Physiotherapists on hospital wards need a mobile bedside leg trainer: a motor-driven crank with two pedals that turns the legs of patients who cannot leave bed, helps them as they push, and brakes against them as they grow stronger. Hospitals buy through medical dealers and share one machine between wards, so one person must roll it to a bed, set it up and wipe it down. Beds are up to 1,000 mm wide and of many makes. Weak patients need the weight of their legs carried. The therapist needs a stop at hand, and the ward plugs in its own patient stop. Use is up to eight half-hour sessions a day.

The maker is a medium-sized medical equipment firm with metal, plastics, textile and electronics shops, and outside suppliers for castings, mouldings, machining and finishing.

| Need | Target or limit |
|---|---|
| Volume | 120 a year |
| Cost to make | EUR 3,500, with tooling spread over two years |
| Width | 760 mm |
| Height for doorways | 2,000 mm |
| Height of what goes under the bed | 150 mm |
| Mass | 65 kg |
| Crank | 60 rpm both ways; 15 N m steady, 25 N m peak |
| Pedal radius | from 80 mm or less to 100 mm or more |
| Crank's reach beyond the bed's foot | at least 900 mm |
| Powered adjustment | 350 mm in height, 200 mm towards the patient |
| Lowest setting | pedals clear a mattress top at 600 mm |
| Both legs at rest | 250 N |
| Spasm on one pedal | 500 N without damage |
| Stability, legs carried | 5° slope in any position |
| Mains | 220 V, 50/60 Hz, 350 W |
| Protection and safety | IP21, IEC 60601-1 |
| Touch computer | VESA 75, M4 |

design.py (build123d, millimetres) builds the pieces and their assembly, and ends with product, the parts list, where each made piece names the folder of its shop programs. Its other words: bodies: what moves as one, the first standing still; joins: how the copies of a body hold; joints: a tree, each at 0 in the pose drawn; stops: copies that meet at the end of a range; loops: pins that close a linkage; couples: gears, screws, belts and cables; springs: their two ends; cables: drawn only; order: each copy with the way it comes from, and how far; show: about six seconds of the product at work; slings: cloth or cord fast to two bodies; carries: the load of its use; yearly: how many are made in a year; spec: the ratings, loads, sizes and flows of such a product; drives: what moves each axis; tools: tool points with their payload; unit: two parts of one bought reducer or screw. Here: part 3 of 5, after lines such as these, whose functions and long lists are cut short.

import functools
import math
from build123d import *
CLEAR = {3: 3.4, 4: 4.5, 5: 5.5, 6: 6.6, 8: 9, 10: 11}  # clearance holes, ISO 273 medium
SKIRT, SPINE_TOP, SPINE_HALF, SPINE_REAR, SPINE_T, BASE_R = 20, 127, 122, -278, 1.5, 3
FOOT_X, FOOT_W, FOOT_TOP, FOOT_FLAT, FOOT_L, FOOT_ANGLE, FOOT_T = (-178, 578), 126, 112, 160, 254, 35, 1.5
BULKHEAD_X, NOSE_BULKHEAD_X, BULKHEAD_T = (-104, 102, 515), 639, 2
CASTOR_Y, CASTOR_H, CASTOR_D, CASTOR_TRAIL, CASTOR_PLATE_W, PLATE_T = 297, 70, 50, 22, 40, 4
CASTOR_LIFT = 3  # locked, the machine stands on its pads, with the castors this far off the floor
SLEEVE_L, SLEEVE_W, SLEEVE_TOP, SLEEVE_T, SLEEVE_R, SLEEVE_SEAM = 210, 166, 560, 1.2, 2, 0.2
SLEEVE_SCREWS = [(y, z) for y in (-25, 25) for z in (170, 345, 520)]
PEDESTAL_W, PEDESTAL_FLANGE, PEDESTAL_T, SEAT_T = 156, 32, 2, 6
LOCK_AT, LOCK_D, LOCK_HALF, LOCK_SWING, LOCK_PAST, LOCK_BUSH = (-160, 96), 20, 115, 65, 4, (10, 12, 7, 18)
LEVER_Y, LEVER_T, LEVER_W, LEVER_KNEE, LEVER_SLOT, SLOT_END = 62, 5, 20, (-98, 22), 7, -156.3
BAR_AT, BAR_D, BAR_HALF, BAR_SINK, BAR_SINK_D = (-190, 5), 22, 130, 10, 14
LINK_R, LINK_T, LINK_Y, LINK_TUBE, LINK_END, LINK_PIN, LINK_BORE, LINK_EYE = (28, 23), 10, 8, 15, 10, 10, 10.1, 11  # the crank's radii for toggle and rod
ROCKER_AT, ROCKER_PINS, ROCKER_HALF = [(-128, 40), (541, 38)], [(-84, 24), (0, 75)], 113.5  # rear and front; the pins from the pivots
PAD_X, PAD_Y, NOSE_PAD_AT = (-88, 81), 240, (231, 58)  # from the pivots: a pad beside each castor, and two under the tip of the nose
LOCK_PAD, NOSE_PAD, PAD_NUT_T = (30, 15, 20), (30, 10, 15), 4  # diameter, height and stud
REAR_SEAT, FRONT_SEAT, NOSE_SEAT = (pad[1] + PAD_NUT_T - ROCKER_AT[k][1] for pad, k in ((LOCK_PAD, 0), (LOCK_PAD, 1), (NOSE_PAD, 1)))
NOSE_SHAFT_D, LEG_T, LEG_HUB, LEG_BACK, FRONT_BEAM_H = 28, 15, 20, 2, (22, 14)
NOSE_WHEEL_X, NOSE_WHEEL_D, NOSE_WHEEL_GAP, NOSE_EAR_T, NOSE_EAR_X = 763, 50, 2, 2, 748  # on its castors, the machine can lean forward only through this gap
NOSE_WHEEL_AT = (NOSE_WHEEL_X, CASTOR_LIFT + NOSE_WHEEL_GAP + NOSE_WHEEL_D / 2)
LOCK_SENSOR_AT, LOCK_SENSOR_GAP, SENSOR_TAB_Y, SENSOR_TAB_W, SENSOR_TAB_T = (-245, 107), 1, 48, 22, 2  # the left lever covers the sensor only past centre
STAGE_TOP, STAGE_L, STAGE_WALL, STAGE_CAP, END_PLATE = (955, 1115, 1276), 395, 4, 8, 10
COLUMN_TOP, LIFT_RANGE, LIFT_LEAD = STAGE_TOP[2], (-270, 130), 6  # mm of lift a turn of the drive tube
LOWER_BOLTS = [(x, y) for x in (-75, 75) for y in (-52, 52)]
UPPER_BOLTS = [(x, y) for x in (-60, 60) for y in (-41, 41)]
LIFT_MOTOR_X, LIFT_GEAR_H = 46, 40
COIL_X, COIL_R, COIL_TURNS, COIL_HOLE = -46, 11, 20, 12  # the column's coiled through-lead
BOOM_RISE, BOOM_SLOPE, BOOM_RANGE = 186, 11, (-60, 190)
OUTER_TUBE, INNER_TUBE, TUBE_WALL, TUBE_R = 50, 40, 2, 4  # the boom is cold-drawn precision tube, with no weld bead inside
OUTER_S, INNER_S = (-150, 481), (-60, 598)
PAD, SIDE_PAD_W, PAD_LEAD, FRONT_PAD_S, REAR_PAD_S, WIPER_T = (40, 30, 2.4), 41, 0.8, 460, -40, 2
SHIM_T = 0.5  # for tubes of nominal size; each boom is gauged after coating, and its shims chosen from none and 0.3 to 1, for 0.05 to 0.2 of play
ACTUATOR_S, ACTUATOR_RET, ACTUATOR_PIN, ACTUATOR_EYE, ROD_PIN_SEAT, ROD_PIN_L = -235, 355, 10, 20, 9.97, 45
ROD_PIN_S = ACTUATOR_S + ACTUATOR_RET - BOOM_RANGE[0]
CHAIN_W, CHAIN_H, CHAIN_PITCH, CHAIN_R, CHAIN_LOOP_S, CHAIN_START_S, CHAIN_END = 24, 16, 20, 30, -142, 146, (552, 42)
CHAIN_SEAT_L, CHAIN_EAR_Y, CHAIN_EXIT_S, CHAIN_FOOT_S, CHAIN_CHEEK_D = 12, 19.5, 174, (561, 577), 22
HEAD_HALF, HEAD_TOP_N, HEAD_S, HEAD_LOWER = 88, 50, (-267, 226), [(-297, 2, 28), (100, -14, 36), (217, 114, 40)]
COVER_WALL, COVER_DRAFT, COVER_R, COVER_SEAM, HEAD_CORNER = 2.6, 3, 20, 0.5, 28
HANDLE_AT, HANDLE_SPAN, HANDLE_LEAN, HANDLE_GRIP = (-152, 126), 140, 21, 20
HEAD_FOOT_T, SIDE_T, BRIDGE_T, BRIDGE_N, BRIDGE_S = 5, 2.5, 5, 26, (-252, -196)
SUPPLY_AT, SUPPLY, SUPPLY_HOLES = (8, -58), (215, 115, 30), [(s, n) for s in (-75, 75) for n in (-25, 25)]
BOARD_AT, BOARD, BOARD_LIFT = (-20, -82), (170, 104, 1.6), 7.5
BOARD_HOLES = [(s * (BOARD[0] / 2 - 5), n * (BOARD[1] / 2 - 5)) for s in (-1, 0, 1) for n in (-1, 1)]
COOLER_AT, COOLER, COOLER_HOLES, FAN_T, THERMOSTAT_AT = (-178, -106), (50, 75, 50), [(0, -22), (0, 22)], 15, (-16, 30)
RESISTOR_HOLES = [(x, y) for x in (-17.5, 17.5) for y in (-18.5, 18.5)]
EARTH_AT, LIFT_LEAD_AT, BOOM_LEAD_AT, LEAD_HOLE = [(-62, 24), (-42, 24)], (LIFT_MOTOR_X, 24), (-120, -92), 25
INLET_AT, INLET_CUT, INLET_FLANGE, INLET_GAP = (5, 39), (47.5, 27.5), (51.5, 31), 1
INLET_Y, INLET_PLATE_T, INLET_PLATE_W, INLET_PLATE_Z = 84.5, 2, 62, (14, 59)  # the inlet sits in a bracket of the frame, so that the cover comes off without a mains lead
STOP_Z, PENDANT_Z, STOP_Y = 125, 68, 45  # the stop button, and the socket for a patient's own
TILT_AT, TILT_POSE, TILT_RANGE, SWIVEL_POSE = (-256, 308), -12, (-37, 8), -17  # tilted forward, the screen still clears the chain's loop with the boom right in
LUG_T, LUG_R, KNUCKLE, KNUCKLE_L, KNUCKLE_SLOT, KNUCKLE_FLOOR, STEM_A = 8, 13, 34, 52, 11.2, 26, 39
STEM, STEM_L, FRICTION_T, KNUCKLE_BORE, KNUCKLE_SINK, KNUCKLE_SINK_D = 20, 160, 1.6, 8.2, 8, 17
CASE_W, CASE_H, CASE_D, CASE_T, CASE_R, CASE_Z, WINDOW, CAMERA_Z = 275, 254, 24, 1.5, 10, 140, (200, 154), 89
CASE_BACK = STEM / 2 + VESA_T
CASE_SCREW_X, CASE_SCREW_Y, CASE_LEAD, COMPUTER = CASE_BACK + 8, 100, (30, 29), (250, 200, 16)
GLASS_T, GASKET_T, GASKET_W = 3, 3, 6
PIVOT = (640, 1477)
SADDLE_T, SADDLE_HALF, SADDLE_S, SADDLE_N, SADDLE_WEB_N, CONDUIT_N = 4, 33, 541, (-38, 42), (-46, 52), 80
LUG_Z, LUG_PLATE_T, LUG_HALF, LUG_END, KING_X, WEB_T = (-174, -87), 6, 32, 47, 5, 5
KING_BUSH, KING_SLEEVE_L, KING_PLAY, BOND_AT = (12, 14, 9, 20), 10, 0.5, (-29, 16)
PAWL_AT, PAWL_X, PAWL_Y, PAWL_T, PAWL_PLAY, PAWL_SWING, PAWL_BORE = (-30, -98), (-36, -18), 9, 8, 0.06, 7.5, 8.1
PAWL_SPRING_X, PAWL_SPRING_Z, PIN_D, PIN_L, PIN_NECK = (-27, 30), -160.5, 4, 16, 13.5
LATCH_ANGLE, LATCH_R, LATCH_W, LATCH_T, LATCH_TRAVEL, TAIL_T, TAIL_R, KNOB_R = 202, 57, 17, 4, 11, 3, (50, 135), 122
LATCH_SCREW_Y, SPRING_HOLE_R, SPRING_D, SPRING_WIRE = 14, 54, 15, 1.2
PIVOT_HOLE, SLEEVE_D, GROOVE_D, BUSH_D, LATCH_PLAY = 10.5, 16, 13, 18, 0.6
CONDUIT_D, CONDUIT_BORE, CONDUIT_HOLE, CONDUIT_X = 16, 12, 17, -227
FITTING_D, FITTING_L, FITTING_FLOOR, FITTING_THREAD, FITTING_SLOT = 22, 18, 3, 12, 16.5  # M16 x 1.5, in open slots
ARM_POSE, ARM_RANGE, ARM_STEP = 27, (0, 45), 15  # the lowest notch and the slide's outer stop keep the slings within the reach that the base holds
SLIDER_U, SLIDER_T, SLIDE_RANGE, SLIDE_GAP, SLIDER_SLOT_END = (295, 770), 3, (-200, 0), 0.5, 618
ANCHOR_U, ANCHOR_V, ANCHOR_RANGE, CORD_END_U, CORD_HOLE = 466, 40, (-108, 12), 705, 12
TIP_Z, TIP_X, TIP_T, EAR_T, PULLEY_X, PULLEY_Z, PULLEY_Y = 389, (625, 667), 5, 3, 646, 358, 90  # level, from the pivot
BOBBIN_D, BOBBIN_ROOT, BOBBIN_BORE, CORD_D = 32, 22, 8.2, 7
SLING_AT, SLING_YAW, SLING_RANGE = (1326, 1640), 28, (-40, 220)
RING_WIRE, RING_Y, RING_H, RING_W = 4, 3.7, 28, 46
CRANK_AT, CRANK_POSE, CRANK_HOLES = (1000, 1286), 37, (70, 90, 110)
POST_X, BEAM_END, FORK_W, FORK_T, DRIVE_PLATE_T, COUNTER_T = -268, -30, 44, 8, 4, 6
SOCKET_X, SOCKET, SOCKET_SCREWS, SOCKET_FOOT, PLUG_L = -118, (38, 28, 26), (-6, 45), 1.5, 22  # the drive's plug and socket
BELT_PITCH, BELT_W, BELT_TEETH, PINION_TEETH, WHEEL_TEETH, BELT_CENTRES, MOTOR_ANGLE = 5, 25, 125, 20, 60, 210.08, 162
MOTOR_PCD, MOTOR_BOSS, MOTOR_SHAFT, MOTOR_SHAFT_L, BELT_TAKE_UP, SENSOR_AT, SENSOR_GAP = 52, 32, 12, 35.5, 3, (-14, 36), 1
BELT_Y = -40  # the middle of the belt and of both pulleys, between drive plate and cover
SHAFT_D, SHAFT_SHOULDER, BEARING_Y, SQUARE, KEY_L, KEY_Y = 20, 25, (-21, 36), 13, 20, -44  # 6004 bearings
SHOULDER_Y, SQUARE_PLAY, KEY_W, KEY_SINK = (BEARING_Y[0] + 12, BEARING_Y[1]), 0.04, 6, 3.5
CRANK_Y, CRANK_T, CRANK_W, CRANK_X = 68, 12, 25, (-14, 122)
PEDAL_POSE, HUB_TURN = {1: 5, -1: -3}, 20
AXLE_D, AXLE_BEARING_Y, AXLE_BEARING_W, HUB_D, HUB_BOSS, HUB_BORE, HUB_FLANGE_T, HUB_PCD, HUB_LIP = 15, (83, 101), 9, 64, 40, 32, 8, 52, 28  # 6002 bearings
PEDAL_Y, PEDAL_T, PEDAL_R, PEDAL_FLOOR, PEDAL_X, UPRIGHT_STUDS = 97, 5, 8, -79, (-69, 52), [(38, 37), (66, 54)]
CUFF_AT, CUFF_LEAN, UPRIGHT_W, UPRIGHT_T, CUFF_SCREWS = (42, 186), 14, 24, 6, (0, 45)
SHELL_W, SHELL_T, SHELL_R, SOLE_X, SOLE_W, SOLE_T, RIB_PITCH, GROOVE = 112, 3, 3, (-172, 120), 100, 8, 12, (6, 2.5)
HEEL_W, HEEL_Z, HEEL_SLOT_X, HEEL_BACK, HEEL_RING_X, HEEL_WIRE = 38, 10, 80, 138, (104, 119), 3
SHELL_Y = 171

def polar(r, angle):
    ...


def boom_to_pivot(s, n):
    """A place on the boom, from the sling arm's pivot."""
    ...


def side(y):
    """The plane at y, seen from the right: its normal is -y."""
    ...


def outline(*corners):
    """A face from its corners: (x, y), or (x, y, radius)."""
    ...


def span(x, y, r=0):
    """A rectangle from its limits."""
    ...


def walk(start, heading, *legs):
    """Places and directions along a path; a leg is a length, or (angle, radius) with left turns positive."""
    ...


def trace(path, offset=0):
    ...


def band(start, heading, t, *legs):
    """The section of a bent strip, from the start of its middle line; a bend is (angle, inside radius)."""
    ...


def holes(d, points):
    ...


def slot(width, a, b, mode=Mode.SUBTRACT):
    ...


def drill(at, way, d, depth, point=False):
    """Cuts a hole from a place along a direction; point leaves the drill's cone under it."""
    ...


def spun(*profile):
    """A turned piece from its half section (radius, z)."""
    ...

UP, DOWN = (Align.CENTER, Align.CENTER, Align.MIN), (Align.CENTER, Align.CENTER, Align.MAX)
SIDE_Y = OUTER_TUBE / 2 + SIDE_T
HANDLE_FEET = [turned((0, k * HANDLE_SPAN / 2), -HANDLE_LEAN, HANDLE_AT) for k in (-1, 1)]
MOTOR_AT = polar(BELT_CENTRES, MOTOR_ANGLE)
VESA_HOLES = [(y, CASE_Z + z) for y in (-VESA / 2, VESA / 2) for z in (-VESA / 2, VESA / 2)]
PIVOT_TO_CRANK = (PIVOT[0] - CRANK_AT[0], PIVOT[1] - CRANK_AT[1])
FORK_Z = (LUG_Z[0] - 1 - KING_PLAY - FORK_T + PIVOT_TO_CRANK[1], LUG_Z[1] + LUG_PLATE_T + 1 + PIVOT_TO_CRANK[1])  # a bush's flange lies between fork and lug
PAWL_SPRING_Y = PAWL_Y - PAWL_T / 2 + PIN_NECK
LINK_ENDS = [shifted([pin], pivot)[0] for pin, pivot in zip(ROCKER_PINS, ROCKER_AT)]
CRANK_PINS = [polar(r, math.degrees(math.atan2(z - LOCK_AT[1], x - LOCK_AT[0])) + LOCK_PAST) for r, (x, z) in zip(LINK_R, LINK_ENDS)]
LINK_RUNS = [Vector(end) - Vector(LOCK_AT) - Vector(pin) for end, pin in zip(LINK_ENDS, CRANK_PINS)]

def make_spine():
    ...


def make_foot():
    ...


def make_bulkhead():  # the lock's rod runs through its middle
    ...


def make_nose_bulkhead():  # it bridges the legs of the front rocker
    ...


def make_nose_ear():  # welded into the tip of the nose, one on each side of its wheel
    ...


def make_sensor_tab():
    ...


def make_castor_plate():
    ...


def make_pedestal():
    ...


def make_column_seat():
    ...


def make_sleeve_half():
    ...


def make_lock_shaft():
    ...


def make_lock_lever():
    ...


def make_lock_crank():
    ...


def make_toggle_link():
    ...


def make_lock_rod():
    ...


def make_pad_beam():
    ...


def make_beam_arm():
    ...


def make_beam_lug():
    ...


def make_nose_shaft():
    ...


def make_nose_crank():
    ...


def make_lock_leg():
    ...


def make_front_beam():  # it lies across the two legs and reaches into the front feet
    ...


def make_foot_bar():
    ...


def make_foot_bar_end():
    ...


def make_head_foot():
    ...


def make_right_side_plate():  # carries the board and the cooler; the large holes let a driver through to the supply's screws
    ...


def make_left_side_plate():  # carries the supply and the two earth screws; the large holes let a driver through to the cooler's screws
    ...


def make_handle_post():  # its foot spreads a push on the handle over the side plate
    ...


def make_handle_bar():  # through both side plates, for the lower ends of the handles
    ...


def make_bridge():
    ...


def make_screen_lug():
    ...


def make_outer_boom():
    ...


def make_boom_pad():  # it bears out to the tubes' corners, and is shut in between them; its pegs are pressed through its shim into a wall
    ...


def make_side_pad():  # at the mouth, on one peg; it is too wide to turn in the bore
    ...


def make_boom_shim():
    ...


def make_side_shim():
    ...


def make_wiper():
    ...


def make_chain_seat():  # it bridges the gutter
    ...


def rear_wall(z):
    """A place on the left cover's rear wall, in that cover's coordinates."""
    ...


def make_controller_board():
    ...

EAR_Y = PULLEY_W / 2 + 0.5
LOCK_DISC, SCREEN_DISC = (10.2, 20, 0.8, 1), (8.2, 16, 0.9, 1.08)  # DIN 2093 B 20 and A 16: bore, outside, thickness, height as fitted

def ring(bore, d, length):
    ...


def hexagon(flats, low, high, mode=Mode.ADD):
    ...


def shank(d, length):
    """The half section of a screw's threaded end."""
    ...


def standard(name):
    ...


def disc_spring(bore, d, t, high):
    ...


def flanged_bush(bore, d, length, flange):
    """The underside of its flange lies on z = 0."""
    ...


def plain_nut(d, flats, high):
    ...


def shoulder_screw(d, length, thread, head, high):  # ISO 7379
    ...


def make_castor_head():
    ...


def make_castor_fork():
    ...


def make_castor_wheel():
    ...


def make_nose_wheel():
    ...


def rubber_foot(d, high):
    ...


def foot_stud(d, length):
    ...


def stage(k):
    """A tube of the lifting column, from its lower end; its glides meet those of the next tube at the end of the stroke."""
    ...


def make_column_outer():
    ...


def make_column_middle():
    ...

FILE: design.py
def make_column_inner():
    with BuildPart() as inner:
        add(stage(2))
        for x, y in UPPER_BOLTS:
            drill((x, y, STAGE_L), (0, 0, -1), 8, END_PLATE)
        drill((LIFT_MOTOR_X, 0, STAGE_L), (0, 0, -1), 18, END_PLATE)
        drill((COIL_X, 0, STAGE_L), (0, 0, -1), COIL_HOLE, END_PLATE)
    return inner.part


def make_lift_motor():
    with BuildPart() as motor:
        with BuildSketch():
            slot(56, (0, 0), (LIFT_MOTOR_X - 2, 0), Mode.ADD)
        extrude(amount=-LIFT_GEAR_H)
        with Locations((LIFT_MOTOR_X, 0)):
            add(spun((0, -150), (24, -150, 4), (24, -LIFT_GEAR_H), (7, -LIFT_GEAR_H), (7, 8), (0, 8)))
        drill((0, 0, -LIFT_GEAR_H), (0, 0, 1), 16.1, 24)
        drill((0, 0, -LIFT_GEAR_H + 10), (0, 0, 1), 44.2, 10)
    return motor.part


def make_lift_tube():  # it turns the hollow screw
    low, top = END_PLATE + LIFT_GEAR_H - STAGE_L + 9, -0.2
    return spun((15.1, low), (20, low), (20, top), (8, top), (8, 10.1), (22, 10.1), (22, 19.9), (0, 19.9), (0, -2), (16.5, -2), (16.5, low + 40), (15.1, low + 40))


ACTUATOR_BORE, ACTUATOR_MOTOR_N = (40, 305, 335), -48  # the nut's travel and the tube's end, from the rear pin


def make_actuator():
    with BuildPart() as case:
        with BuildSketch(side(0)):
            slot(22, (0, 0), (20, 0), Mode.ADD)
            holes(ACTUATOR_PIN + 0.1, [(0, 0)])
        extrude(amount=ACTUATOR_EYE / 2, both=True)
        with BuildSketch(Plane.YZ.offset(16)):
            slot(44, (0, 0), (0, ACTUATOR_MOTOR_N), Mode.ADD)
        extrude(amount=48)
        with Locations(Plane.YZ.offset(16)):
            Cylinder(16, ACTUATOR_BORE[2] - 16, align=UP)
            with Locations((0, ACTUATOR_MOTOR_N)):
                Cylinder(20, 140, align=UP)
        drill((ACTUATOR_BORE[0], 0, 0), (1, 0, 0), 26.2, ACTUATOR_BORE[1] - ACTUATOR_BORE[0])
        drill((ACTUATOR_BORE[1], 0, 0), (1, 0, 0), 20.2, 40)
    return case.part


def make_actuator_rod():
    length, nut = ACTUATOR_RET - ACTUATOR_BORE[0], ACTUATOR_BORE[1] - ACTUATOR_BORE[0] - (BOOM_RANGE[1] - BOOM_RANGE[0])
    with BuildPart() as piece:
        add(spun((6, -length), (13, -length), (13, nut - length), (10, nut - length), (10, 11), (9, 12), (0, 12), (0, -20), (6, -20)), rotation=(0, 90, 0))
        drill((0, -10, 0), (0, 1, 0), ACTUATOR_PIN + 0.1, 20)
    return piece.part


def chain_legs():
    """The cable chain's middle line: back along the head, round the loop and down to the boom's end."""
    lower = HEAD_TOP_N + CHAIN_H / 2
    run, fall = CHAIN_END[0] - CHAIN_LOOP_S, lower + CHAIN_R - CHAIN_END[1]
    reach = math.hypot(run, fall)
    droop = math.degrees(math.atan2(fall, run) + math.asin(CHAIN_R / reach))
    return (CHAIN_START_S, lower), [CHAIN_START_S - CHAIN_LOOP_S, (-180 - droop, CHAIN_R), math.sqrt(reach**2 - CHAIN_R**2)]


def stations(path, pitch):
    """Evenly spaced planes along a path in the side view; z points along it."""
    wire = side(0).location * Wire(trace(path))
    count = round(wire.length / pitch)
    return [Plane(wire @ ((k + 0.5) / count), x_dir=(0, 1, 0), z_dir=wire % ((k + 0.5) / count)) for k in range(count)]

def make_cable_chain():
    t, (start, (lower, (turn, r), upper)) = 1.5, chain_legs()
    end, deck = CHAIN_END[0], INNER_TUBE / 2
    with BuildPart() as chain:
        with BuildSketch(side(0)):
            add(band(start, 180, CHAIN_H, lower, (turn, r - CHAIN_H / 2), upper))
        extrude(amount=CHAIN_W / 2, both=True)
        links = stations(walk(start, 180, lower, (turn, r), upper), CHAIN_PITCH)[1:-1]
        with Locations(*links):
            Box(CHAIN_W - 4 * t, CHAIN_H + 3, CHAIN_PITCH / 2, mode=Mode.SUBTRACT)  # gaps between the cross bars
            with Locations((-CHAIN_W / 2, 0), (CHAIN_W / 2, 0)):
                Box(1.2, CHAIN_H + 3, 1.5, mode=Mode.SUBTRACT)  # joints of the links
        with BuildSketch(side(0)):  # the fixed end's hood and the moving end's foot
            add(outline((CHAIN_START_S - 6, HEAD_TOP_N), (CHAIN_EXIT_S + 16, HEAD_TOP_N), (CHAIN_EXIT_S + 16, HEAD_TOP_N + CHAIN_H + 2, 12), (CHAIN_START_S - 6, HEAD_TOP_N + CHAIN_H + 2, 4)))
            add(outline((end - 6, deck), (CHAIN_FOOT_S[1] + 7, deck), (CHAIN_FOOT_S[1] + 7, deck + t), (end - 6 + t, deck + t), (end - 6 + t, CHAIN_END[1] - 6), (end - 6, CHAIN_END[1] - 6)))
        extrude(amount=CHAIN_W / 2, both=True)
        with BuildSketch(side(0)):  # the round cheeks in which the first link turns
            with Locations((CHAIN_START_S, HEAD_TOP_N + CHAIN_CHEEK_D / 2)):
                Circle(CHAIN_CHEEK_D / 2)
        extrude(amount=CHAIN_W / 2 + t, both=True)
        for s in (1, -1):
            drill((CHAIN_START_S, s * (CHAIN_W / 2 + t), start[1]), (0, -s, 0), 5, t)
        with BuildSketch(Plane.XY.offset(HEAD_TOP_N)):
            slot(CHAIN_SEAT_L, (CHAIN_START_S, -CHAIN_EAR_Y), (CHAIN_START_S, CHAIN_EAR_Y), Mode.ADD)
            holes(CLEAR[4], [(CHAIN_START_S, s * CHAIN_EAR_Y) for s in (1, -1)])
        extrude(amount=t)
        with BuildSketch(side(0)):
            add(band(start, 180, CHAIN_H - 2 * t, lower, (turn, r - CHAIN_H / 2 + t), upper + 1))
            add(outline((CHAIN_START_S, HEAD_TOP_N + t), (CHAIN_START_S + 8, HEAD_TOP_N + t), (CHAIN_START_S + 8, HEAD_TOP_N), (CHAIN_EXIT_S + 16 - t, HEAD_TOP_N),
                        (CHAIN_EXIT_S + 16 - t, HEAD_TOP_N + CHAIN_H + 2 - t, 12 - t), (CHAIN_START_S, HEAD_TOP_N + CHAIN_H + 2 - t)))
        extrude(amount=CHAIN_W / 2 - t, both=True, mode=Mode.SUBTRACT)
        for s in CHAIN_FOOT_S:
            drill((s, 0, deck), (0, 0, 1), CLEAR[4], t)
    return chain.part


def conduit_path():
    """From the fitting on the saddle, under the pivot and over into the fitting in the drive. The arch is the slack that the swivel takes."""
    start, rise, arch = boom_to_pivot(INNER_S[1] + SADDLE_T + FITTING_FLOOR, CONDUIT_N), 66, 46
    first = [FITTING_L - FITTING_FLOOR + 1, (rise + BOOM_SLOPE, 32)]
    knee, across = walk(start, -BOOM_SLOPE, *first)[-1][-1][0], CONDUIT_X - PIVOT_TO_CRANK[0]
    run, climb = polar(1, rise)
    straight = (across - arch * (1 + climb) - knee.X) / run
    drop = knee.Y + straight * climb - arch * run - (FORK_Z[1] + FORK_T + FITTING_FLOOR - PIVOT_TO_CRANK[1])
    return walk(start, -BOOM_SLOPE, *first, straight, (-90 - rise, arch), drop)


def make_conduit():
    path = conduit_path()
    line, ribs = side(0).location * Wire(trace(path)), stations(path, 4)
    with BuildPart() as conduit:
        with BuildSketch(Plane(line @ 0, z_dir=line % 0)):
            Circle(CONDUIT_BORE / 2 + 0.9)
            Circle(CONDUIT_BORE / 2, mode=Mode.SUBTRACT)
        sweep(path=line)
        with Locations(*(plane.offset(-1.1) for plane in ribs)):
            add(ring(CONDUIT_BORE + 1, CONDUIT_D, 2.2))
    return conduit.part


def make_conduit_fitting():  # its catch lies behind the conduit's first rib
    r, bore, seat, catch = FITTING_D / 2, CONDUIT_BORE / 2, CONDUIT_D / 2 + 0.1, FITTING_FLOOR + 3.3
    return spun((bore, -FITTING_THREAD), (7.3, -FITTING_THREAD), (8, 0.7 - FITTING_THREAD), (8, 0), (r, 0), (r, FITTING_L, 1), (seat + 0.5, FITTING_L), (seat, FITTING_L - 0.5),
                (seat, catch + 1.4), (seat - 0.7, catch + 0.3), (seat - 0.7, catch), (seat, catch), (seat, FITTING_FLOOR), (bore, FITTING_FLOOR))


def make_drive_socket():
    long, wide, high = SOCKET
    with BuildPart() as socket:
        with BuildSketch():
            slot(14, *[(x, 0) for x in SOCKET_SCREWS], Mode.ADD)
            holes(CLEAR[4], [(x, 0) for x in SOCKET_SCREWS])
        extrude(amount=SOCKET_FOOT)
        with BuildSketch(Plane.YZ):
            add(span((-wide / 2, wide / 2), (0, high), 2))
        extrude(amount=long)
        with BuildSketch(Plane.YZ):
            add(plug_face(0.1))
        extrude(amount=PLUG_L - 6, mode=Mode.SUBTRACT)
        with Locations((6, 0, high - 3)):
            Box(4, 8.4, 3, align=UP, mode=Mode.SUBTRACT)  # window for the plug's latch
    return socket.part


def plug_face(play=0):
    """One corner is cut off as the key."""
    y, low, high = SOCKET[1] / 2 - 2 + play, 6 - play, SOCKET[2] - 2 + play
    return outline((-y, low), (y - 4, low), (y, low + 4), (y, high), (-y, high))


def make_drive_plug():
    top = SOCKET[2] - 2
    with BuildPart() as plug:
        with BuildSketch(Plane.YZ.offset(-PLUG_L)):
            add(plug_face())
        extrude(amount=2 * PLUG_L - 6)
        with BuildSketch(side(0)):
            add(outline((4.1, top), (7.9, top), (4.1, top + 0.7)))
        extrude(amount=4, both=True)
    return plug.part


def make_handle():
    half, r, high = HANDLE_SPAN / 2, 17, 52
    with BuildPart() as handle:
        with BuildLine(Plane.XZ) as bow:
            ThreePointArc((4 - half, high - 13), (0, high + 4), (half - 4, high - 13))
        with BuildSketch(Plane(bow.line @ 0, x_dir=(0, 1, 0), z_dir=bow.line % 0)):
            Ellipse(13, 9)
        sweep()
        with Locations((-half, 0), (half, 0)):
            add(spun((0, 0), (r, 0), (r - 1, high, 8), (0, high)))
        for x in (-half, half):
            drill((x, 0, 0), (0, 0, 1), 8.5, HANDLE_GRIP)
            drill((x, 0, HANDLE_GRIP), (0, 0, 1), 14.5, high)
    return handle.part


@functools.cache
def star_knob(d, high, hub, thread, through=False):  # DIN 6336; the steel insert is a piece of its own
    with BuildPart() as knob:
        with BuildSketch(Plane.XY.offset(high / 2)) as star:
            Circle(d / 2)
            with PolarLocations(0.58 * d, 7):
                Circle(0.16 * d, mode=Mode.SUBTRACT)
            fillet(star.vertices(), 0.06 * d)
        extrude(amount=high / 2)
        fillet(knob.faces().sort_by(Axis.Z)[-1].edges(), 0.05 * d)
        Cylinder(hub / 2, high / 2, align=UP)
        drill((0, 0, 0), (0, 0, 1), thread + 3, high / 2)
        if through:
            drill((0, 0, high / 2), (0, 0, 1), hub - 4, high)
    return knob.part


def knob_stud(high, thread, length):
    return spun(*shank(thread, length), (thread / 2, 0), (thread / 2 + 1.5, 0), (thread / 2 + 1.5, high / 2), (0, high / 2))


def make_spring_pin():  # DIN 1469 C
    r, neck = PIN_D / 2, 0.3 * PIN_D
    return spun((0, 0), (r - 0.4, 0), (r, 0.4), (r, PIN_NECK - 0.7), (neck, PIN_NECK - 0.7), (neck, PIN_NECK + 0.7), (r, PIN_NECK + 0.7), (r, PIN_L, 0.8), (0, PIN_L))


def tension_spring(d, wire, length, radii, bare, twist=0):
    """Along x, from the centre of one hook to that of the other; bare is the way from each to the coils, twist the angle between them."""
    with BuildPart() as spring:
        with Locations(Plane.YZ.offset(bare[0])):
            add(ring(d - 2 * wire, d, length - sum(bare)))
        for x, r, way, turn in zip((0, length), radii, (1, -1), (0, twist)):
            with BuildLine(Plane.XZ.rotated((turn, 0, 0))) as hook:
                arc = CenterArc((x, 0), r, 90, way * 215)
                TangentArc(arc @ 0, (x + way * (max(bare) + 2), (d - wire) / 2), tangent=(way, 0))
            with BuildSketch(Plane(hook.wire() @ 0, z_dir=hook.wire() % 0)):
                Circle(wire / 2 - 0.02)
            sweep()
    return spring.part


PAWL_HOOKS = (PAWL_SPRING_X[0] + 1.3, PAWL_SPRING_X[1] - 1.3)  # their centres, with the wire in the pins' necks


def make_pawl_spring():
    return tension_spring(8, 1, PAWL_HOOKS[1] - PAWL_HOOKS[0], (3, 3), (4, 4), twist=90)


SPRING_HOOK = (SPRING_HOLE_R - 6.5, (LATCH_T + TAIL_T) / 2)  # centre of the hook in the latch's tail


def make_latch_spring():
    return tension_spring(SPRING_D, SPRING_WIRE, math.hypot(*SPRING_HOOK), ((GROOVE_D + SPRING_WIRE) / 2, 5.6), (SLEEVE_D / 2 + 0.5, 5.5))


HOOK_WIRE, HOOK_EYE, HOOK_WIDE, HOOK_L, HOOK_GATE = 5, 6.5, 10, 28.5, (5, 24)  # DIN 5299 C 50 x 5: radii of the two ends, and their distance
HOOK_TILT = math.degrees(math.atan2(HOOK_WIDE - HOOK_EYE, HOOK_L))


def make_snap_hook():
    x, turn = HOOK_WIDE - HOOK_EYE, 180 + 2 * HOOK_TILT
    with BuildPart() as hook:
        with BuildLine(Plane.XZ):
            Line((HOOK_WIDE, HOOK_L - HOOK_GATE[1]), (HOOK_WIDE, 0))
            wide = CenterArc((0, 0), HOOK_WIDE, 0, -turn)
            narrow = CenterArc((x, HOOK_L), HOOK_EYE, -turn, turn - 360)
            Line(wide @ 1, narrow @ 0)
            Line(narrow @ 1, (HOOK_WIDE, HOOK_L - HOOK_GATE[0]))
        with BuildSketch(Plane((HOOK_WIDE, 0, HOOK_L - HOOK_GATE[1]))):
            Circle(HOOK_WIRE / 2)
        sweep()
    return hook.part


def make_snap_gate():
    with BuildPart() as gate:
        with Locations((HOOK_WIDE, 0, HOOK_L - HOOK_GATE[1])):
            Cylinder(HOOK_WIRE / 2, HOOK_GATE[1] - HOOK_GATE[0], align=UP)
    return gate.part


def wire_loop(d, *corners):
    """A closed ring of round wire in the side view."""
    line = side(0).location * outline(*corners).outer_wire()
    with BuildPart() as loop:
        with BuildSketch(Plane(line @ 0, z_dir=line % 0)):
            Circle(d / 2)
        sweep(path=line)
    return loop.part


def make_d_ring():
    half = RING_W / 2
    return wire_loop(RING_WIRE - 0.1, (-half, 0, 2.9), (half, 0, 2.9), (half, RING_H, half - 0.5), (-half, RING_H, half - 0.5))


def make_heel_ring():
    half = (HEEL_W + HEEL_WIRE) / 2 + 1.5
    return wire_loop(HEEL_WIRE, *[(x, z, HEEL_WIRE) for x, z in zip(sorted(HEEL_RING_X * 2), (half, -half, -half, half))])


EYE_H, FERRULE_L = 14, 30


def make_cord_eye():
    with BuildPart() as eye:
        add(wire_loop(4, (-5.5, -5.5, 5), (5.5, -5.5, 5), (5.5, EYE_H, 5), (-5.5, EYE_H, 5)))
        with BuildSketch(Plane.XY.offset(EYE_H - 6)):
            SlotOverall(18, 11)
        extrude(amount=FERRULE_L)
    return eye.part


TERMINAL_PITCH, TERMINAL_H = 9.5, 17
TERMINALS = [(SUPPLY[0] / 2 - 8, -50 + TERMINAL_PITCH * k) for k in range(9)]  # +V, -V three times each, earth, N, L


def make_supply():
    long, wide, high = SUPPLY
    with BuildPart() as supply:
        with BuildSketch(side(0)):
            add(outline((-long / 2, 0), (long / 2, 0), (long / 2, TERMINAL_H), (long / 2 - 17, TERMINAL_H), (long / 2 - 17, high), (-long / 2, high)))
        extrude(amount=wide / 2, both=True)
        with Locations(*[(x, y, TERMINAL_H) for x, y in TERMINALS]):
            Cylinder(3.3, 2.5, align=UP)
            with Locations((0, TERMINAL_PITCH / 2)):
                Box(15, 1.5, 5.5, align=UP)
        with BuildSketch(Plane.XY.offset(high)):  # vents and fan
            with Locations((26, 0)), GridLocations(10, 48, 11, 2):
                SlotOverall(40, 4, rotation=90)
            with Locations((38 - long / 2, 0)):
                Circle(30)
                Circle(12, mode=Mode.SUBTRACT)
        extrude(amount=-2, mode=Mode.SUBTRACT)
        for x, y in SUPPLY_HOLES:
            drill((x, y, 0), (0, 0, 1), 4, 4)
    return supply.part


def make_terminal_cover():
    x, high = SUPPLY[0] / 2, SUPPLY[2]
    with BuildPart() as guard:
        with BuildSketch(side(TERMINALS[-1][1] + 6)):
            add(outline((x - 17, high), (x - 17, high - 1.2), (x - 1.2, high - 1.2), (x - 1.2, high - 7), (x, high - 7), (x, high)))
        extrude(amount=9 * TERMINAL_PITCH + 2)
    return guard.part


INLET_TABS, ROCKER_X = [(-15, -7), (-15, 7), (-11, 0)], 14  # L, N, earth


def make_inlet():  # IEC 60320 C14
    long, wide = INLET_CUT
    with BuildPart() as inlet:
        with BuildSketch():
            RectangleRounded(*INLET_FLANGE, 2)
        extrude(amount=3)
        with BuildSketch():
            RectangleRounded(long - 0.4, wide - 0.4, 2.3)
        extrude(amount=-24)
        with BuildSketch(Plane.YZ):
            for s in (1, -1):
                add(outline((s * (wide / 2 - 0.5), -INLET_PLATE_T - 0.1), (s * (wide / 2 + 0.6), -INLET_PLATE_T - 0.1), (s * (wide / 2 - 0.5), -INLET_PLATE_T - 7)))
        extrude(amount=4, both=True)
        with BuildSketch(Plane.XY.offset(3)):
            add(outline((-21.8, -12.3), (-10.2, -12.3), (-5.2, -7.3), (-5.2, 7.3), (-10.2, 12.3), (-21.8, 12.3)))
            add(span((ROCKER_X - 6.5, ROCKER_X + 6.5), (-9.6, 9.6)))
        extrude(amount=-16.5, mode=Mode.SUBTRACT)
        with Locations(*[(x, y, -32) for x, y in INLET_TABS]):
            Box(4, 1.6, 33, align=UP)
    return inlet.part


def make_rocker():
    with BuildPart() as rocker:
        with BuildSketch(Plane.YZ):
            add(outline((-8.8, 2), (0, 1.8), (8.8, 4.6), (8.2, -3), (-8.2, -3)))
        extrude(amount=6.5, both=True)
    return rocker.part


STOP_TRAVEL, STOP_DEPTH = 5, 47


def make_stop_body():
    return spun((0, -13), (11, -13), (11, 0), (14.75, 0), (14.75, 11, 1.2), (9.1, 11), (9.1, 5), (0, 5))


def make_stop_button():
    return spun((0, 5 + STOP_TRAVEL), (9, 5 + STOP_TRAVEL), (9, 20), (20, 20, 1.5), (20, 39, 9.5), (0, 39))


def make_stop_contacts():
    with BuildPart() as contacts:
        with Locations((0, 0, -13)):
            Box(29.5, 29.5, 6, align=DOWN)
            Box(19.7, 38, STOP_DEPTH - 13, align=DOWN)
    return contacts.part


PENDANT_L, PENDANT_BACK = 11.5, 12  # from the back of the wall


def make_pendant_socket():
    return spun((0, -PENDANT_BACK), (5, -PENDANT_BACK), (5, -7.5), (8, -7.5), (8, -2.5), (9.5, -2.5), (9.5, 0), (8, 0), (8, PENDANT_L), (6.6, PENDANT_L), (6.6, 1), (0, 1))


def make_pendant_plug():  # it bridges both channels while no hand-held stop is plugged in
    return spun((0, 1), (6.45, 1), (6.45, PENDANT_L), (8, PENDANT_L), (8, 5), (9.5, 5), (9.5, 15), (8.5, 15), (8.5, 30), (6, 32), (6, 40), (0, 40))


RESISTOR_L, RESISTOR_BASE = 88, (65, 47.5, 3.5)  # the length is over its terminals
THERMOSTAT_H, THERMOSTAT_TABS, COOLER_TAP = 20, (-4.5, 4.5), 6.5
COOLER_THREADS = [*(((x, y, 0), (0, 0, 1)) for x, y in COOLER_HOLES), *(((-COOLER[0] / 2, x, COOLER[2] / 2 + y), (1, 0, 0)) for x, y in RESISTOR_HOLES), ((COOLER[0] / 2, *THERMOSTAT_AT), (-1, 0, 0))]


def make_resistor():
    with BuildPart() as resistor:
        Box(*RESISTOR_BASE, align=UP)
        with Locations(*[(x, y, RESISTOR_BASE[2]) for x, y in RESISTOR_HOLES]):
            Hole(2.2)
        Box(RESISTOR_BASE[0], 27, 24, align=UP)
        with Locations((0, 0, 12)):
            Box(RESISTOR_L, 4, 2)
    return resistor.part


def make_cooler():  # an extrusion with its fins inside
    wide, long, high = COOLER
    with BuildPart() as cooler:
        Box(*COOLER, align=UP)
        with Locations((0, 0, high / 2)), GridLocations(5, 0, 7, 1):
            Box(3.6, long, high - 16, mode=Mode.SUBTRACT)
        for start, along in COOLER_THREADS:
            drill(start, along, 4, COOLER_TAP)
    return cooler.part


def make_cooler_fan():
    with BuildPart() as fan:
        with BuildSketch():
            RectangleRounded(*COOLER[::2], 4)
            Circle(COOLER[0] / 2 - 1.5, mode=Mode.SUBTRACT)
            Circle(12)
            with PolarLocations(18, 4, 45):
                Rectangle(14, 2.5)
        extrude(amount=FAN_T)
    return fan.part


def make_thermostat():
    with BuildPart() as thermostat:
        add(spun(*shank(4, 5), (2, 0), (7.5, 0), (7.5, 11, 0.5), (0, 11)))
        hexagon(17, 0, 3)
        with Locations(*[(x, 0, 11) for x in THERMOSTAT_TABS]):
            Box(0.8, 6.3, THERMOSTAT_H - 11, align=UP)
    return thermostat.part


def make_computer():
    with BuildPart() as computer:
        Box(*COMPUTER, align=UP)
        fillet(computer.edges().filter_by(Axis.Z), 4)
        for y, z in VESA_HOLES:
            drill((y, z - CASE_Z, 0), (0, 0, 1), 4, 8)
    return computer.part


def make_glass():
    with BuildPart() as glass:
        Box(COMPUTER[0] - 10, COMPUTER[1] - 4, GLASS_T, align=UP)
    return glass.part


def grommet(hole, bore, flange, panel, lip=2):  # the panel lies under z = 0
    r, rim, edge, mouth, low = hole / 2, flange / 2, 0.4 * lip, 0.2 * lip, -panel - lip
    return spun((bore / 2, lip, mouth), (bore / 2, low, mouth), (rim, low, edge), (rim, -panel, edge), (r, -panel), (r, 0), (rim, 0, edge), (rim, lip, edge))


def make_cord_bush():  # the panel lies under z = 0
    r, bore, barb = CORD_HOLE / 2, CORD_D / 2 + 1, -SLIDER_T - 0.1
    return spun((bore, 1.5, 1), (bore, barb - 1.5, 0.4), (r - 0.4, barb - 1.5), (r + 0.4, barb), (r - 0.05, barb), (r - 0.05, 0), (r + 1.5, 0), (r + 1.5, 1.5, 1))


GEARBOX, MOTOR_CAN, ENCODER = (62, 36), (80, 34), (36, 6)  # diameters and lengths


def make_crank_motor():
    gear, can = GEARBOX[1], GEARBOX[1] + MOTOR_CAN[1]
    with BuildPart() as motor:
        add(spun((MOTOR_SHAFT / 2 + 0.05, -3), (MOTOR_BOSS / 2, -3), (MOTOR_BOSS / 2, 0), (GEARBOX[0] / 2, 0), (GEARBOX[0] / 2, gear), (MOTOR_CAN[0] / 2, gear, 2), (MOTOR_CAN[0] / 2, can, 4),
                 (ENCODER[0] / 2, can), (ENCODER[0] / 2, can + ENCODER[1], 2), (0, can + ENCODER[1]), (0, 20.1), (15, 20.1), (15, 9.9), (MOTOR_SHAFT / 2 + 0.05, 9.9)))
        for k in range(4):
            drill((*polar(MOTOR_PCD / 2, 90 * k), 0), (0, 0, 1), 5, 12)
    return motor.part


def make_motor_shaft():  # with its DIN 6885 key
    r, end = MOTOR_SHAFT / 2, -MOTOR_SHAFT_L
    with BuildPart() as shaft:
        add(spun((0, end), (r - 0.5, end), (r, end + 0.5), (r, 10), (14.9, 10), (14.9, 20), (0, 20)))
        with BuildSketch(Plane.YZ):
            with Locations((0, end + 11)):
                SlotOverall(20, 4, rotation=90)
        extrude(amount=r + 1.5)
    return shaft.part


BELT_BACK, BELT_LAND, BELT_TOOTH = 1.17, 0.57, [(0.58, 1.94), (1.07, 1.61), (1.44, 0.97), (1.8, 0)]  # HTD 5M
PINION_R, WHEEL_R = (n * BELT_PITCH / (2 * math.pi) for n in (PINION_TEETH, WHEEL_TEETH))
BELT_FLARE = math.degrees(math.asin((WHEEL_R - PINION_R) / BELT_CENTRES))
BELT_RUN = polar(BELT_CENTRES, BELT_FLARE)[0]
BELT_PHASE = (BELT_RUN + WHEEL_R * math.radians(270 + BELT_FLARE - CRANK_POSE - MOTOR_ANGLE)) % BELT_PITCH
PINION_POSE = 270 - MOTOR_ANGLE + BELT_FLARE - math.degrees(BELT_PHASE / PINION_R)
PINION_FACE, PINION_FLANGE_D, PINION_FLANGE_T, BELT_GROOVE = BELT_W + 2, 35.5, 1.5, (4.3, 3.2)
WHEEL_FACE, WHEEL_HUB, WHEEL_RIM, WHEEL_WEB, INDEX_HOLE = BELT_W + 3, 50, 80, 8, 9  # the rim's size is its inside diameter


def pulley_teeth(pitch_r, teeth, face):  # HTD 5M, centred on z = 0
    with BuildPart() as pulley:
        with BuildSketch():
            Circle(pitch_r - BELT_LAND)
            with PolarLocations(pitch_r - BELT_LAND, teeth):
                SlotOverall(*BELT_GROOVE, mode=Mode.SUBTRACT)
        extrude(amount=face / 2, both=True)
    return pulley.part


def keyed_bore(bore, key):  # with its DIN 6885 keyway
    with BuildSketch() as hole:
        Circle(bore / 2)
        add(span((0, bore / 2 + key[1]), (-key[0] / 2, key[0] / 2)))
    return hole.sketch


def make_pinion():  # its flanges guide the belt; its set screw lies under the floor of a groove
    with BuildPart() as pinion:
        add(pulley_teeth(PINION_R, PINION_TEETH, PINION_FACE))
        with Locations(*[(0, 0, s * (PINION_FACE + PINION_FLANGE_T) / 2) for s in (1, -1)]):
            Cylinder(PINION_FLANGE_D / 2, PINION_FLANGE_T)
        extrude(keyed_bore(MOTOR_SHAFT, (4, 1.8)), amount=PINION_FACE, both=True, mode=Mode.SUBTRACT)
        drill((0, 0, 0), (1, 0, 0), 5, PINION_R)  # M5
    return pinion.part


def make_belt_wheel():  # without flanges, so that the belt slides on from the side; its hub lies inside its rim, and its web faces the index sensor
    with BuildPart() as wheel:
        add(pulley_teeth(WHEEL_R, WHEEL_TEETH, WHEEL_FACE))
        with BuildSketch(Plane.XY.offset(-WHEEL_FACE / 2)):
            Circle(WHEEL_RIM / 2)
            Circle(WHEEL_HUB / 2, mode=Mode.SUBTRACT)
        extrude(amount=WHEEL_FACE - WHEEL_WEB, mode=Mode.SUBTRACT)
        extrude(keyed_bore(SHAFT_D, (KEY_W, 2.8)), amount=WHEEL_FACE, both=True, mode=Mode.SUBTRACT)
        drill((0, 0, 0), (1, 0, 0), 6, WHEEL_HUB / 2)  # M6
        drill((WHEEL_HUB / 2, 0, 0), (1, 0, 0), CLEAR[6], WHEEL_R)  # the set screw and its key pass through the rim
        drill((-math.hypot(*SENSOR_AT), 0, WHEEL_FACE / 2), (0, 0, -1), INDEX_HOLE, WHEEL_WEB)  # the index sensor sees this hole
    return wheel.part


def make_belt():
    path = walk(polar(PINION_R, 90 + BELT_FLARE), BELT_FLARE, BELT_RUN, (-180 - 2 * BELT_FLARE, WHEEL_R), BELT_RUN, (2 * BELT_FLARE - 180, PINION_R))
    line, flank = Wire(trace(path)), [(-u, depth) for u, depth in BELT_TOOTH[::-1]] + BELT_TOOTH
    spots = [((BELT_PHASE + u) / BELT_PITCH + k) / BELT_TEETH % 1 for k in range(BELT_TEETH) for u, _ in flank]
    teeth = [line @ f - (line % f).rotate(Axis.Z, 90) * (BELT_LAND + depth) for f, (_, depth) in zip(spots, flank * BELT_TEETH)]
    with BuildPart() as belt:
        with BuildSketch():
            add(Face(Wire(trace(path, BELT_BACK)), [Wire.make_polygon(teeth)]))
        extrude(amount=BELT_W, dir=(0, 0, 1))
    return belt.part


SENSOR_L = 30


def make_sensor():
    return spun((0, 0), (3.5, 0), (4, 0.5), (4, SENSOR_L - 4), (3, SENSOR_L), (0, SENSOR_L))


# Places


def across(x, y, z, s):
    """A place whose z axis points to the left (s = 1) or right (s = -1), with x kept."""
    return Location((x, y, z), (-90 * s, 0, 0))


SIDES, FLIP = (1, -1), Rot(180, 0, 0)
CASTORS = [Pos(x, s * CASTOR_Y, CASTOR_H + CASTOR_LIFT) for x in FOOT_X for s in SIDES]
LOCKS = LOCK, REAR_LOCK, FRONT_LOCK = [Pos(x, 0, z) for x, z in (LOCK_AT, *ROCKER_AT)]
LINKS = [LOCK * Location((x, 0, z), (0, -math.degrees(math.atan2(run.Y, run.X)), 0)) for (x, z), run in zip(CRANK_PINS, LINK_RUNS)]
LINK_PINS = [*LINKS, *(Pos(x, 0, z) for x, z in LINK_ENDS)]
LOCK_PADS = [place * Pos(x, s * PAD_Y, seat - PAD_NUT_T) for place, x, seat in zip(LOCKS[1:], PAD_X, (REAR_SEAT, FRONT_SEAT)) for s in SIDES]
NOSE_PADS = [FRONT_LOCK * Pos(NOSE_PAD_AT[0], s * NOSE_PAD_AT[1], NOSE_SEAT - PAD_NUT_T) for s in SIDES]
NOSE_WHEEL = across(NOSE_WHEEL_AT[0], 0, NOSE_WHEEL_AT[1], 1)
LOCK_SENSOR = across(LOCK_SENSOR_AT[0], LEVER_Y - LEVER_T / 2 - LOCK_SENSOR_GAP, LOCK_SENSOR_AT[1], -1)
HEAD = Pos(0, 0, COLUMN_TOP)
GEAR = HEAD * Pos(0, 0, -END_PLATE)
BOOM = HEAD * Location((0, 0, BOOM_RISE), (0, BOOM_SLOPE, 0))
FRONT_PADS, REAR_PADS = ([BOOM * Location((s, 0, 0), (90 * k, 0, 0)) * Pos(0, 0, n + SHIM_T) for k in range(4)] for s, n in ((FRONT_PAD_S, TUBE_WALL - OUTER_TUBE / 2), (REAR_PAD_S, INNER_TUBE / 2)))
BOOM_PADS, SIDE_PADS = FRONT_PADS[::2] + REAR_PADS, FRONT_PADS[1::2]
SUPPLY_BASE = BOOM * across(SUPPLY_AT[0], SIDE_Y, SUPPLY_AT[1], 1)
BOARD_BASE = BOOM * across(BOARD_AT[0], -SIDE_Y - BOARD_LIFT, BOARD_AT[1], -1)
COOLER_BASE = BOOM * across(COOLER_AT[0], -SIDE_Y, COOLER_AT[1], -1)
RESISTOR = COOLER_BASE * Plane((-COOLER[0] / 2, 0, COOLER[2] / 2), x_dir=(0, 1, 0), z_dir=(-1, 0, 0)).location
THERMOSTAT = COOLER_BASE * Plane.YZ.location * Pos(*THERMOSTAT_AT, COOLER[0] / 2)
FAN = COOLER_BASE * across(0, COOLER[1] / 2, COOLER[2] / 2, 1)
INLET = HEAD * across(INLET_AT[0], INLET_Y, INLET_AT[1], 1)
STOP = HEAD * side(0).location * rear_wall(STOP_Z).location
PENDANT = HEAD * side(0).location * rear_wall(PENDANT_Z).offset(-COVER_WALL).location
TILT = HEAD * Location((TILT_AT[0], 0, TILT_AT[1]), (0, TILT_POSE, 0))
SCREEN = TILT * Location((STEM_A, 0, KNUCKLE / 2 + FRICTION_T), (0, 0, SWIVEL_POSE))
PANEL = SCREEN * Plane.YZ.location * Pos(0, CASE_Z, CASE_BACK + CASE_T)
BRACKET = Pos(PIVOT[0], 0, PIVOT[1])
KINGS = [BRACKET * Pos(KING_X, 0, LUG_Z[1] + LUG_PLATE_T), BRACKET * Pos(KING_X, 0, LUG_Z[0]) * FLIP]
BOND = BRACKET * Pos(*BOND_AT, LUG_Z[1] + LUG_PLATE_T)
PAWL = BRACKET * across(PAWL_AT[0], WEB_T / 2, PAWL_AT[1], 1)
PAWL_SPRING = BRACKET * Pos(0, PAWL_SPRING_Y, PAWL_SPRING_Z)
LATCH = BRACKET * Rot(0, -LATCH_ANGLE, 0) * FLIP
TAIL = LATCH * Pos(0, 0, LATCH_T / 2 + TAIL_T)
ARM = BRACKET * Rot(0, -ARM_POSE, 0)
ANCHOR = ARM * Pos(ANCHOR_U, 0, ANCHOR_V)
PULLEYS = [BRACKET * across(PULLEY_X, s * PULLEY_Y, PULLEY_Z, s) for s in SIDES]
SLINGS = [Location((SLING_AT[0], s * PULLEY_Y, SLING_AT[1]), (0, 0, SLING_YAW)) for s in SIDES]
HOOK_Z = RING_H + math.sqrt((HOOK_WIDE - (HOOK_WIRE + RING_WIRE) / 2) ** 2 - RING_Y**2)
HOOKS = [place * Location((0, 0, HOOK_Z), (0, 0, 90)) * Rot(0, -HOOK_TILT, 0) for place in SLINGS]
EYES = [place * Pos(0, 0, HOOK_Z + math.hypot(HOOK_L, HOOK_WIDE - HOOK_EYE) + HOOK_EYE + 1) for place in SLINGS]
DRIVE = Pos(CRANK_AT[0], 0, CRANK_AT[1])
FITTINGS = [BOOM * Location((INNER_S[1] + SADDLE_T, 0, CONDUIT_N), (0, 90, 0)), DRIVE * Pos(CONDUIT_X, 0, FORK_Z[1] + FORK_T)]
DRIVE_SOCKET = DRIVE * Pos(SOCKET_X, 0, INNER_TUBE / 2)
CRANK = DRIVE * Rot(0, CRANK_POSE, 0)
CRANKS = [CRANK * Rot(0, 90 - 90 * s, 0) * across(0, s * (CRANK_Y + CRANK_T / 2), 0, -1) for s in SIDES]
MOTOR = DRIVE * Pos(MOTOR_AT[0], 0, MOTOR_AT[1])
PINION = MOTOR * Rot(0, PINION_POSE, 0)
SENSOR = DRIVE * across(SENSOR_AT[0], BELT_Y + WHEEL_FACE / 2 + SENSOR_GAP, SENSOR_AT[1], 1)
PEDALS = {s: CRANK * Location((s * CRANK_HOLES[-1], 0, 0), (0, PEDAL_POSE[s] - CRANK_POSE, 0)) for s in SIDES}
HUBS = {s: PEDALS[s] * Rot(0, HUB_TURN, 0) * across(0, 0, 0, s) for s in SIDES}
CUFFS = {s: PEDALS[s] * Location((CUFF_AT[0], s * (PEDAL_Y + PEDAL_T + UPRIGHT_T), CUFF_AT[1]), (0, -CUFF_LEAN, 0)) for s in SIDES}
SHELLS = [PEDALS[s] * Pos(0, s * SHELL_Y, 0) for s in SIDES]
HEELS = [place * Location((0, 0, HEEL_Z), (90 - 90 * s, 0, 0)) for place, s in zip(SHELLS, SIDES)]
SOLE_Z = PEDAL_FLOOR + PEDAL_T + SHELL_T + SOLE_T

CUFF_WASHER, PAWL_SLEEVE_L = (5.3, 20, 1.5), 11
KNOB, LATCH_KNOB = (50, 30, 22, 8), (25, 26, 14, 5)  # diameter, height, hub, thread
CRANK_BEARING, PEDAL_BEARING = (20, 27, 42, 12), (AXLE_D, 20.4, HUB_BORE, AXLE_BEARING_W)  # 6004 and 6002: bore, between the rings, outside, width

if __name__ == "__main__":
    assembly = Compound(children=[
        Location() * make_spine(),  # Spine-1
        *[Location((x, s * SPINE_HALF, 0), (0, 0, 90 - 90 * s)) * make_foot() for x in FOOT_X for s in SIDES],  # Foot
        *[Plane.YZ.offset(x).location * make_bulkhead() for x in BULKHEAD_X],  # Bulkhead
        Plane.YZ.offset(NOSE_BULKHEAD_X).location * make_nose_bulkhead(),  # Nose bulkhead-1
        *[side(s * (EAR_Y + NOSE_EAR_T / 2) + NOSE_EAR_T / 2).location * make_nose_ear() for s in SIDES],  # Nose ear
        NOSE_WHEEL * make_nose_wheel(),  # Nose wheel-1
        NOSE_WHEEL * Pos(0, 0, -EAR_Y) * ring(8.4, 12, 2 * EAR_Y),  # Nose wheel sleeve-1
        NOSE_WHEEL * Pos(0, 0, EAR_Y + NOSE_EAR_T) * standard("Nose wheel bolt"),  # Nose wheel bolt-1
        NOSE_WHEEL * Pos(0, 0, -EAR_Y - NOSE_EAR_T) * FLIP * standard("Nose wheel nut"),  # Nose wheel nut-1
        side(SENSOR_TAB_Y + SENSOR_TAB_T).location * make_sensor_tab(),  # Sensor tab-1
        LOCK_SENSOR * make_sensor(),  # Lock sensor-1
        *[across(LOCK_SENSOR_AT[0], y, LOCK_SENSOR_AT[1], s) * standard("Lock sensor nut") for s, y in zip(SIDES, (SENSOR_TAB_Y + SENSOR_TAB_T, SENSOR_TAB_Y))],  # Lock sensor nut
        *[place * make_castor_plate() for place in CASTORS],  # Castor plate
        *[place * Pos(0, 0, PLATE_T) * plain_nut(10, 17, 8) for place in CASTORS],  # Castor nut
        *[place * make_castor_head() for place in CASTORS],  # Castor head
        *[place * make_castor_fork() for place in CASTORS],  # Castor fork
        *[place * across(CASTOR_TRAIL, 0, CASTOR_D / 2 - CASTOR_H, 1) * make_castor_wheel() for place in CASTORS],  # Castor wheel
        *[Location((s * (SLEEVE_L / 2 - SLEEVE_T), 0, SPINE_TOP), (0, 0, -90 * s)) * make_pedestal() for s in SIDES],  # Pedestal
        Pos(0, 0, SLEEVE_TOP) * make_column_seat(),  # Column seat-1
        *[Location((0, s * SLEEVE_W / 2, SPINE_TOP), (0, 0, 90 - 90 * s)) * make_sleeve_half() for s in SIDES],  # Sleeve half
        *[Location((s * SLEEVE_L / 2, y, z), (0, 90 * s, 0)) * standard("Sleeve screw") for s in SIDES for y, z in SLEEVE_SCREWS],  # Sleeve screw
        *[Location((s * (SLEEVE_L / 2 - SLEEVE_T - PEDESTAL_T), y, z), (0, -90 * s, 0)) * standard("Sleeve nut") for s in SIDES for y, z in SLEEVE_SCREWS],  # Sleeve nut

        LOCK * across(0, 0, 0, 1) * make_lock_shaft(),  # Lock shaft-1
        *[LOCK * side(s * LEVER_Y + LEVER_T / 2).location * make_lock_lever() for s in SIDES],  # Lock lever
        LOCK * side(LINK_Y + LINK_T).location * make_lock_crank(),  # Lock crank-1
        LINKS[0] * make_toggle_link(),  # Toggle link-1
        LINKS[1] * make_lock_rod(),  # Lock rod-1
        *[place * across(0, LINK_Y, 0, -1) * shoulder_screw(LINK_PIN, 2 * LINK_Y, 8, 16, 7) for place in LINK_PINS],  # Lock rod screw
        REAR_LOCK * Pos(PAD_X[0], 0, REAR_SEAT) * make_pad_beam(),  # Pad beam-1
        *[REAR_LOCK * side(y).location * make_beam_arm() for y in (ROCKER_HALF, LINK_T - ROCKER_HALF)],  # Beam arm
        LINK_PINS[2] * side(LINK_Y + LINK_T).location * make_beam_lug(),  # Beam lug-1
        FRONT_LOCK * across(0, 0, 0, 1) * make_nose_shaft(),  # Nose shaft-1
        FRONT_LOCK * side(LINK_Y + LEG_T).location * make_nose_crank(),  # Nose crank-1
        *[FRONT_LOCK * side(s * NOSE_PAD_AT[1] + LEG_T / 2).location * make_lock_leg() for s in SIDES],  # Lock leg
        FRONT_LOCK * Plane.YZ.offset(PAD_X[1]).location * make_front_beam(),  # Front beam-1
        *[place * standard("Pad nut") for place in LOCK_PADS + NOSE_PADS],  # Pad nut
        *[place * foot_stud(*NOSE_PAD[::2]) for place in NOSE_PADS],  # Nose pad stud
        *[place * rubber_foot(*NOSE_PAD[:2]) for place in NOSE_PADS],  # Nose pad
        *[place * foot_stud(*LOCK_PAD[::2]) for place in LOCK_PADS],  # Lock pad stud
        *[place * rubber_foot(*LOCK_PAD[:2]) for place in LOCK_PADS],  # Lock pad
        *[place * across(0, s * SPINE_HALF, 0, s) * flanged_bush(*LOCK_BUSH) for place in LOCKS for s in SIDES],  # Lock bush
        *[LOCK * across(0, s * LOCK_HALF, 0, s) * ring(12.2, 18, SPINE_HALF - SPINE_T - LOCK_HALF) for s in SIDES],  # Lock ring
        *[LOCK * across(0, s * (SPINE_HALF + 1 + LOCK_DISC[3]), 0, s) * turn * disc_spring(*LOCK_DISC) for s in SIDES for turn in (FLIP, Location())],  # Lock disc spring
        *[place * across(0, s * half, 0, s) * shoulder_screw(LOCK_BUSH[0], 10, 8, 16, 7) for place, half in zip(LOCKS, (LOCK_HALF, ROCKER_HALF, ROCKER_HALF)) for s in SIDES],  # Lock screw
        LOCK * across(BAR_AT[0], 0, BAR_AT[1], 1) * make_foot_bar(),  # Foot bar-1
        *[LOCK * across(BAR_AT[0], s * (LEVER_Y + LEVER_T / 2), BAR_AT[1], s) * make_foot_bar_end() for s in SIDES],  # Foot bar end
        *[LOCK * across(BAR_AT[0], s * (BAR_HALF - BAR_SINK), BAR_AT[1], s) * standard("Foot bar screw") for s in SIDES],  # Foot bar screw

        Pos(0, 0, STAGE_TOP[0] - STAGE_L) * make_column_outer(),  # Column outer-1
        Pos(0, 0, STAGE_TOP[1] - STAGE_L) * make_column_middle(),  # Column middle-1
        Pos(0, 0, STAGE_TOP[2] - STAGE_L) * make_column_inner(),  # Column inner-1
        GEAR * make_lift_motor(),  # Lift motor-1
        GEAR * Pos(0, 0, -LIFT_GEAR_H) * make_lift_tube(),  # Lift tube-1
        *[place * standard("Column bolt") for place in [*(Pos(x, y, SLEEVE_TOP - SEAT_T) * FLIP for x, y in LOWER_BOLTS), *(HEAD * Pos(x, y, HEAD_FOOT_T) for x, y in UPPER_BOLTS)]],  # Column bolt

        HEAD * make_head_foot(),  # Head foot-1
        HEAD * side(SIDE_Y).location * make_left_side_plate(),  # Left side plate-1
        HEAD * side(SIDE_T - SIDE_Y).location * make_right_side_plate(),  # Right side plate-1
        *[HEAD * across(HANDLE_FEET[1][0], s * (HEAD_HALF - COVER_WALL), HANDLE_FEET[1][1], s) * make_handle_post() for s in SIDES],  # Handle post
        HEAD * across(HANDLE_FEET[0][0], 0, HANDLE_FEET[0][1], 1) * make_handle_bar(),  # Handle bar-1
        BOOM * Pos(0, 0, BRIDGE_N) * make_bridge(),  # Bridge-1
        HEAD * across(TILT_AT[0], LUG_T / 2, TILT_AT[1], -1) * make_screen_lug(),  # Screen lug-1
        BOOM * make_outer_boom(),  # Outer boom-1
        BOOM * Pos(CHAIN_START_S, 0, HEAD_TOP_N) * make_chain_seat(),  # Chain seat-1
        BOOM * Plane.YZ.offset(OUTER_S[1]).location * make_wiper(),  # Wiper-1
        *[place * make_boom_pad() for place in BOOM_PADS],  # Boom pad
        *[place * make_boom_shim() for place in BOOM_PADS],  # Boom shim
        *[place * make_side_pad() for place in SIDE_PADS],  # Side pad
        *[place * make_side_shim() for place in SIDE_PADS],  # Side shim
        BOOM * Pos(ACTUATOR_S, 0, 0) * make_actuator(),  # Actuator-1
        BOOM * Pos(ROD_PIN_S, 0, 0) * make_actuator_rod(),  # Actuator rod-1
        BOOM * across(ROD_PIN_S, -ROD_PIN_L / 2, 0, 1) * standard("Rod pin"),  # Rod pin-1
        *[BOOM * across(ACTUATOR_S, s * ACTUATOR_EYE / 2, 0, s) * ring(10.5, 16, (OUTER_TUBE - ACTUATOR_EYE) / 2) for s in SIDES],  # Actuator spacer
        BOOM * across(ACTUATOR_S, -SIDE_Y, 0, -1) * standard("Actuator bolt"),  # Actuator bolt-1
        BOOM * across(ACTUATOR_S, SIDE_Y, 0, 1) * standard("Actuator nut"),  # Actuator nut-1
        SUPPLY_BASE * make_supply(),  # Supply-1
        SUPPLY_BASE * make_terminal_cover(),  # Terminal cover-1
        *[SUPPLY_BASE * Pos(x, y, -SIDE_T) * FLIP * standard("Supply screw") for x, y in SUPPLY_HOLES],  # Supply screw
        *[place * ring(5.3, 10, 1) for place in [*(HEAD * across(x, SIDE_Y, z, 1) for x, z in EARTH_AT), BOND]],  # Earth lug
        *[HEAD * across(x, SIDE_Y - SIDE_T, z, -1) * standard("Earth nut") for x, z in EARTH_AT],  # Earth nut
        *[HEAD * across(x, SIDE_Y + 1, z, 1) * standard("Earth screw") for x, z in EARTH_AT],  # Earth screw
        BOARD_BASE * make_controller_board(),  # Controller board-1
        *[BOARD_BASE * Pos(x, y, -BOARD_LIFT - SIDE_T) * standard("Board standoff") for x, y in BOARD_HOLES],  # Board standoff
        *[BOARD_BASE * Pos(x, y, BOARD[2]) * standard("Board screw") for x, y in BOARD_HOLES],  # Board screw
        COOLER_BASE * make_cooler(),  # Cooler-1
        FAN * make_cooler_fan(),  # Cooler fan-1
        *[COOLER_BASE * Pos(x, y, -SIDE_T) * FLIP * standard("Cooler screw") for x, y in COOLER_HOLES],  # Cooler screw
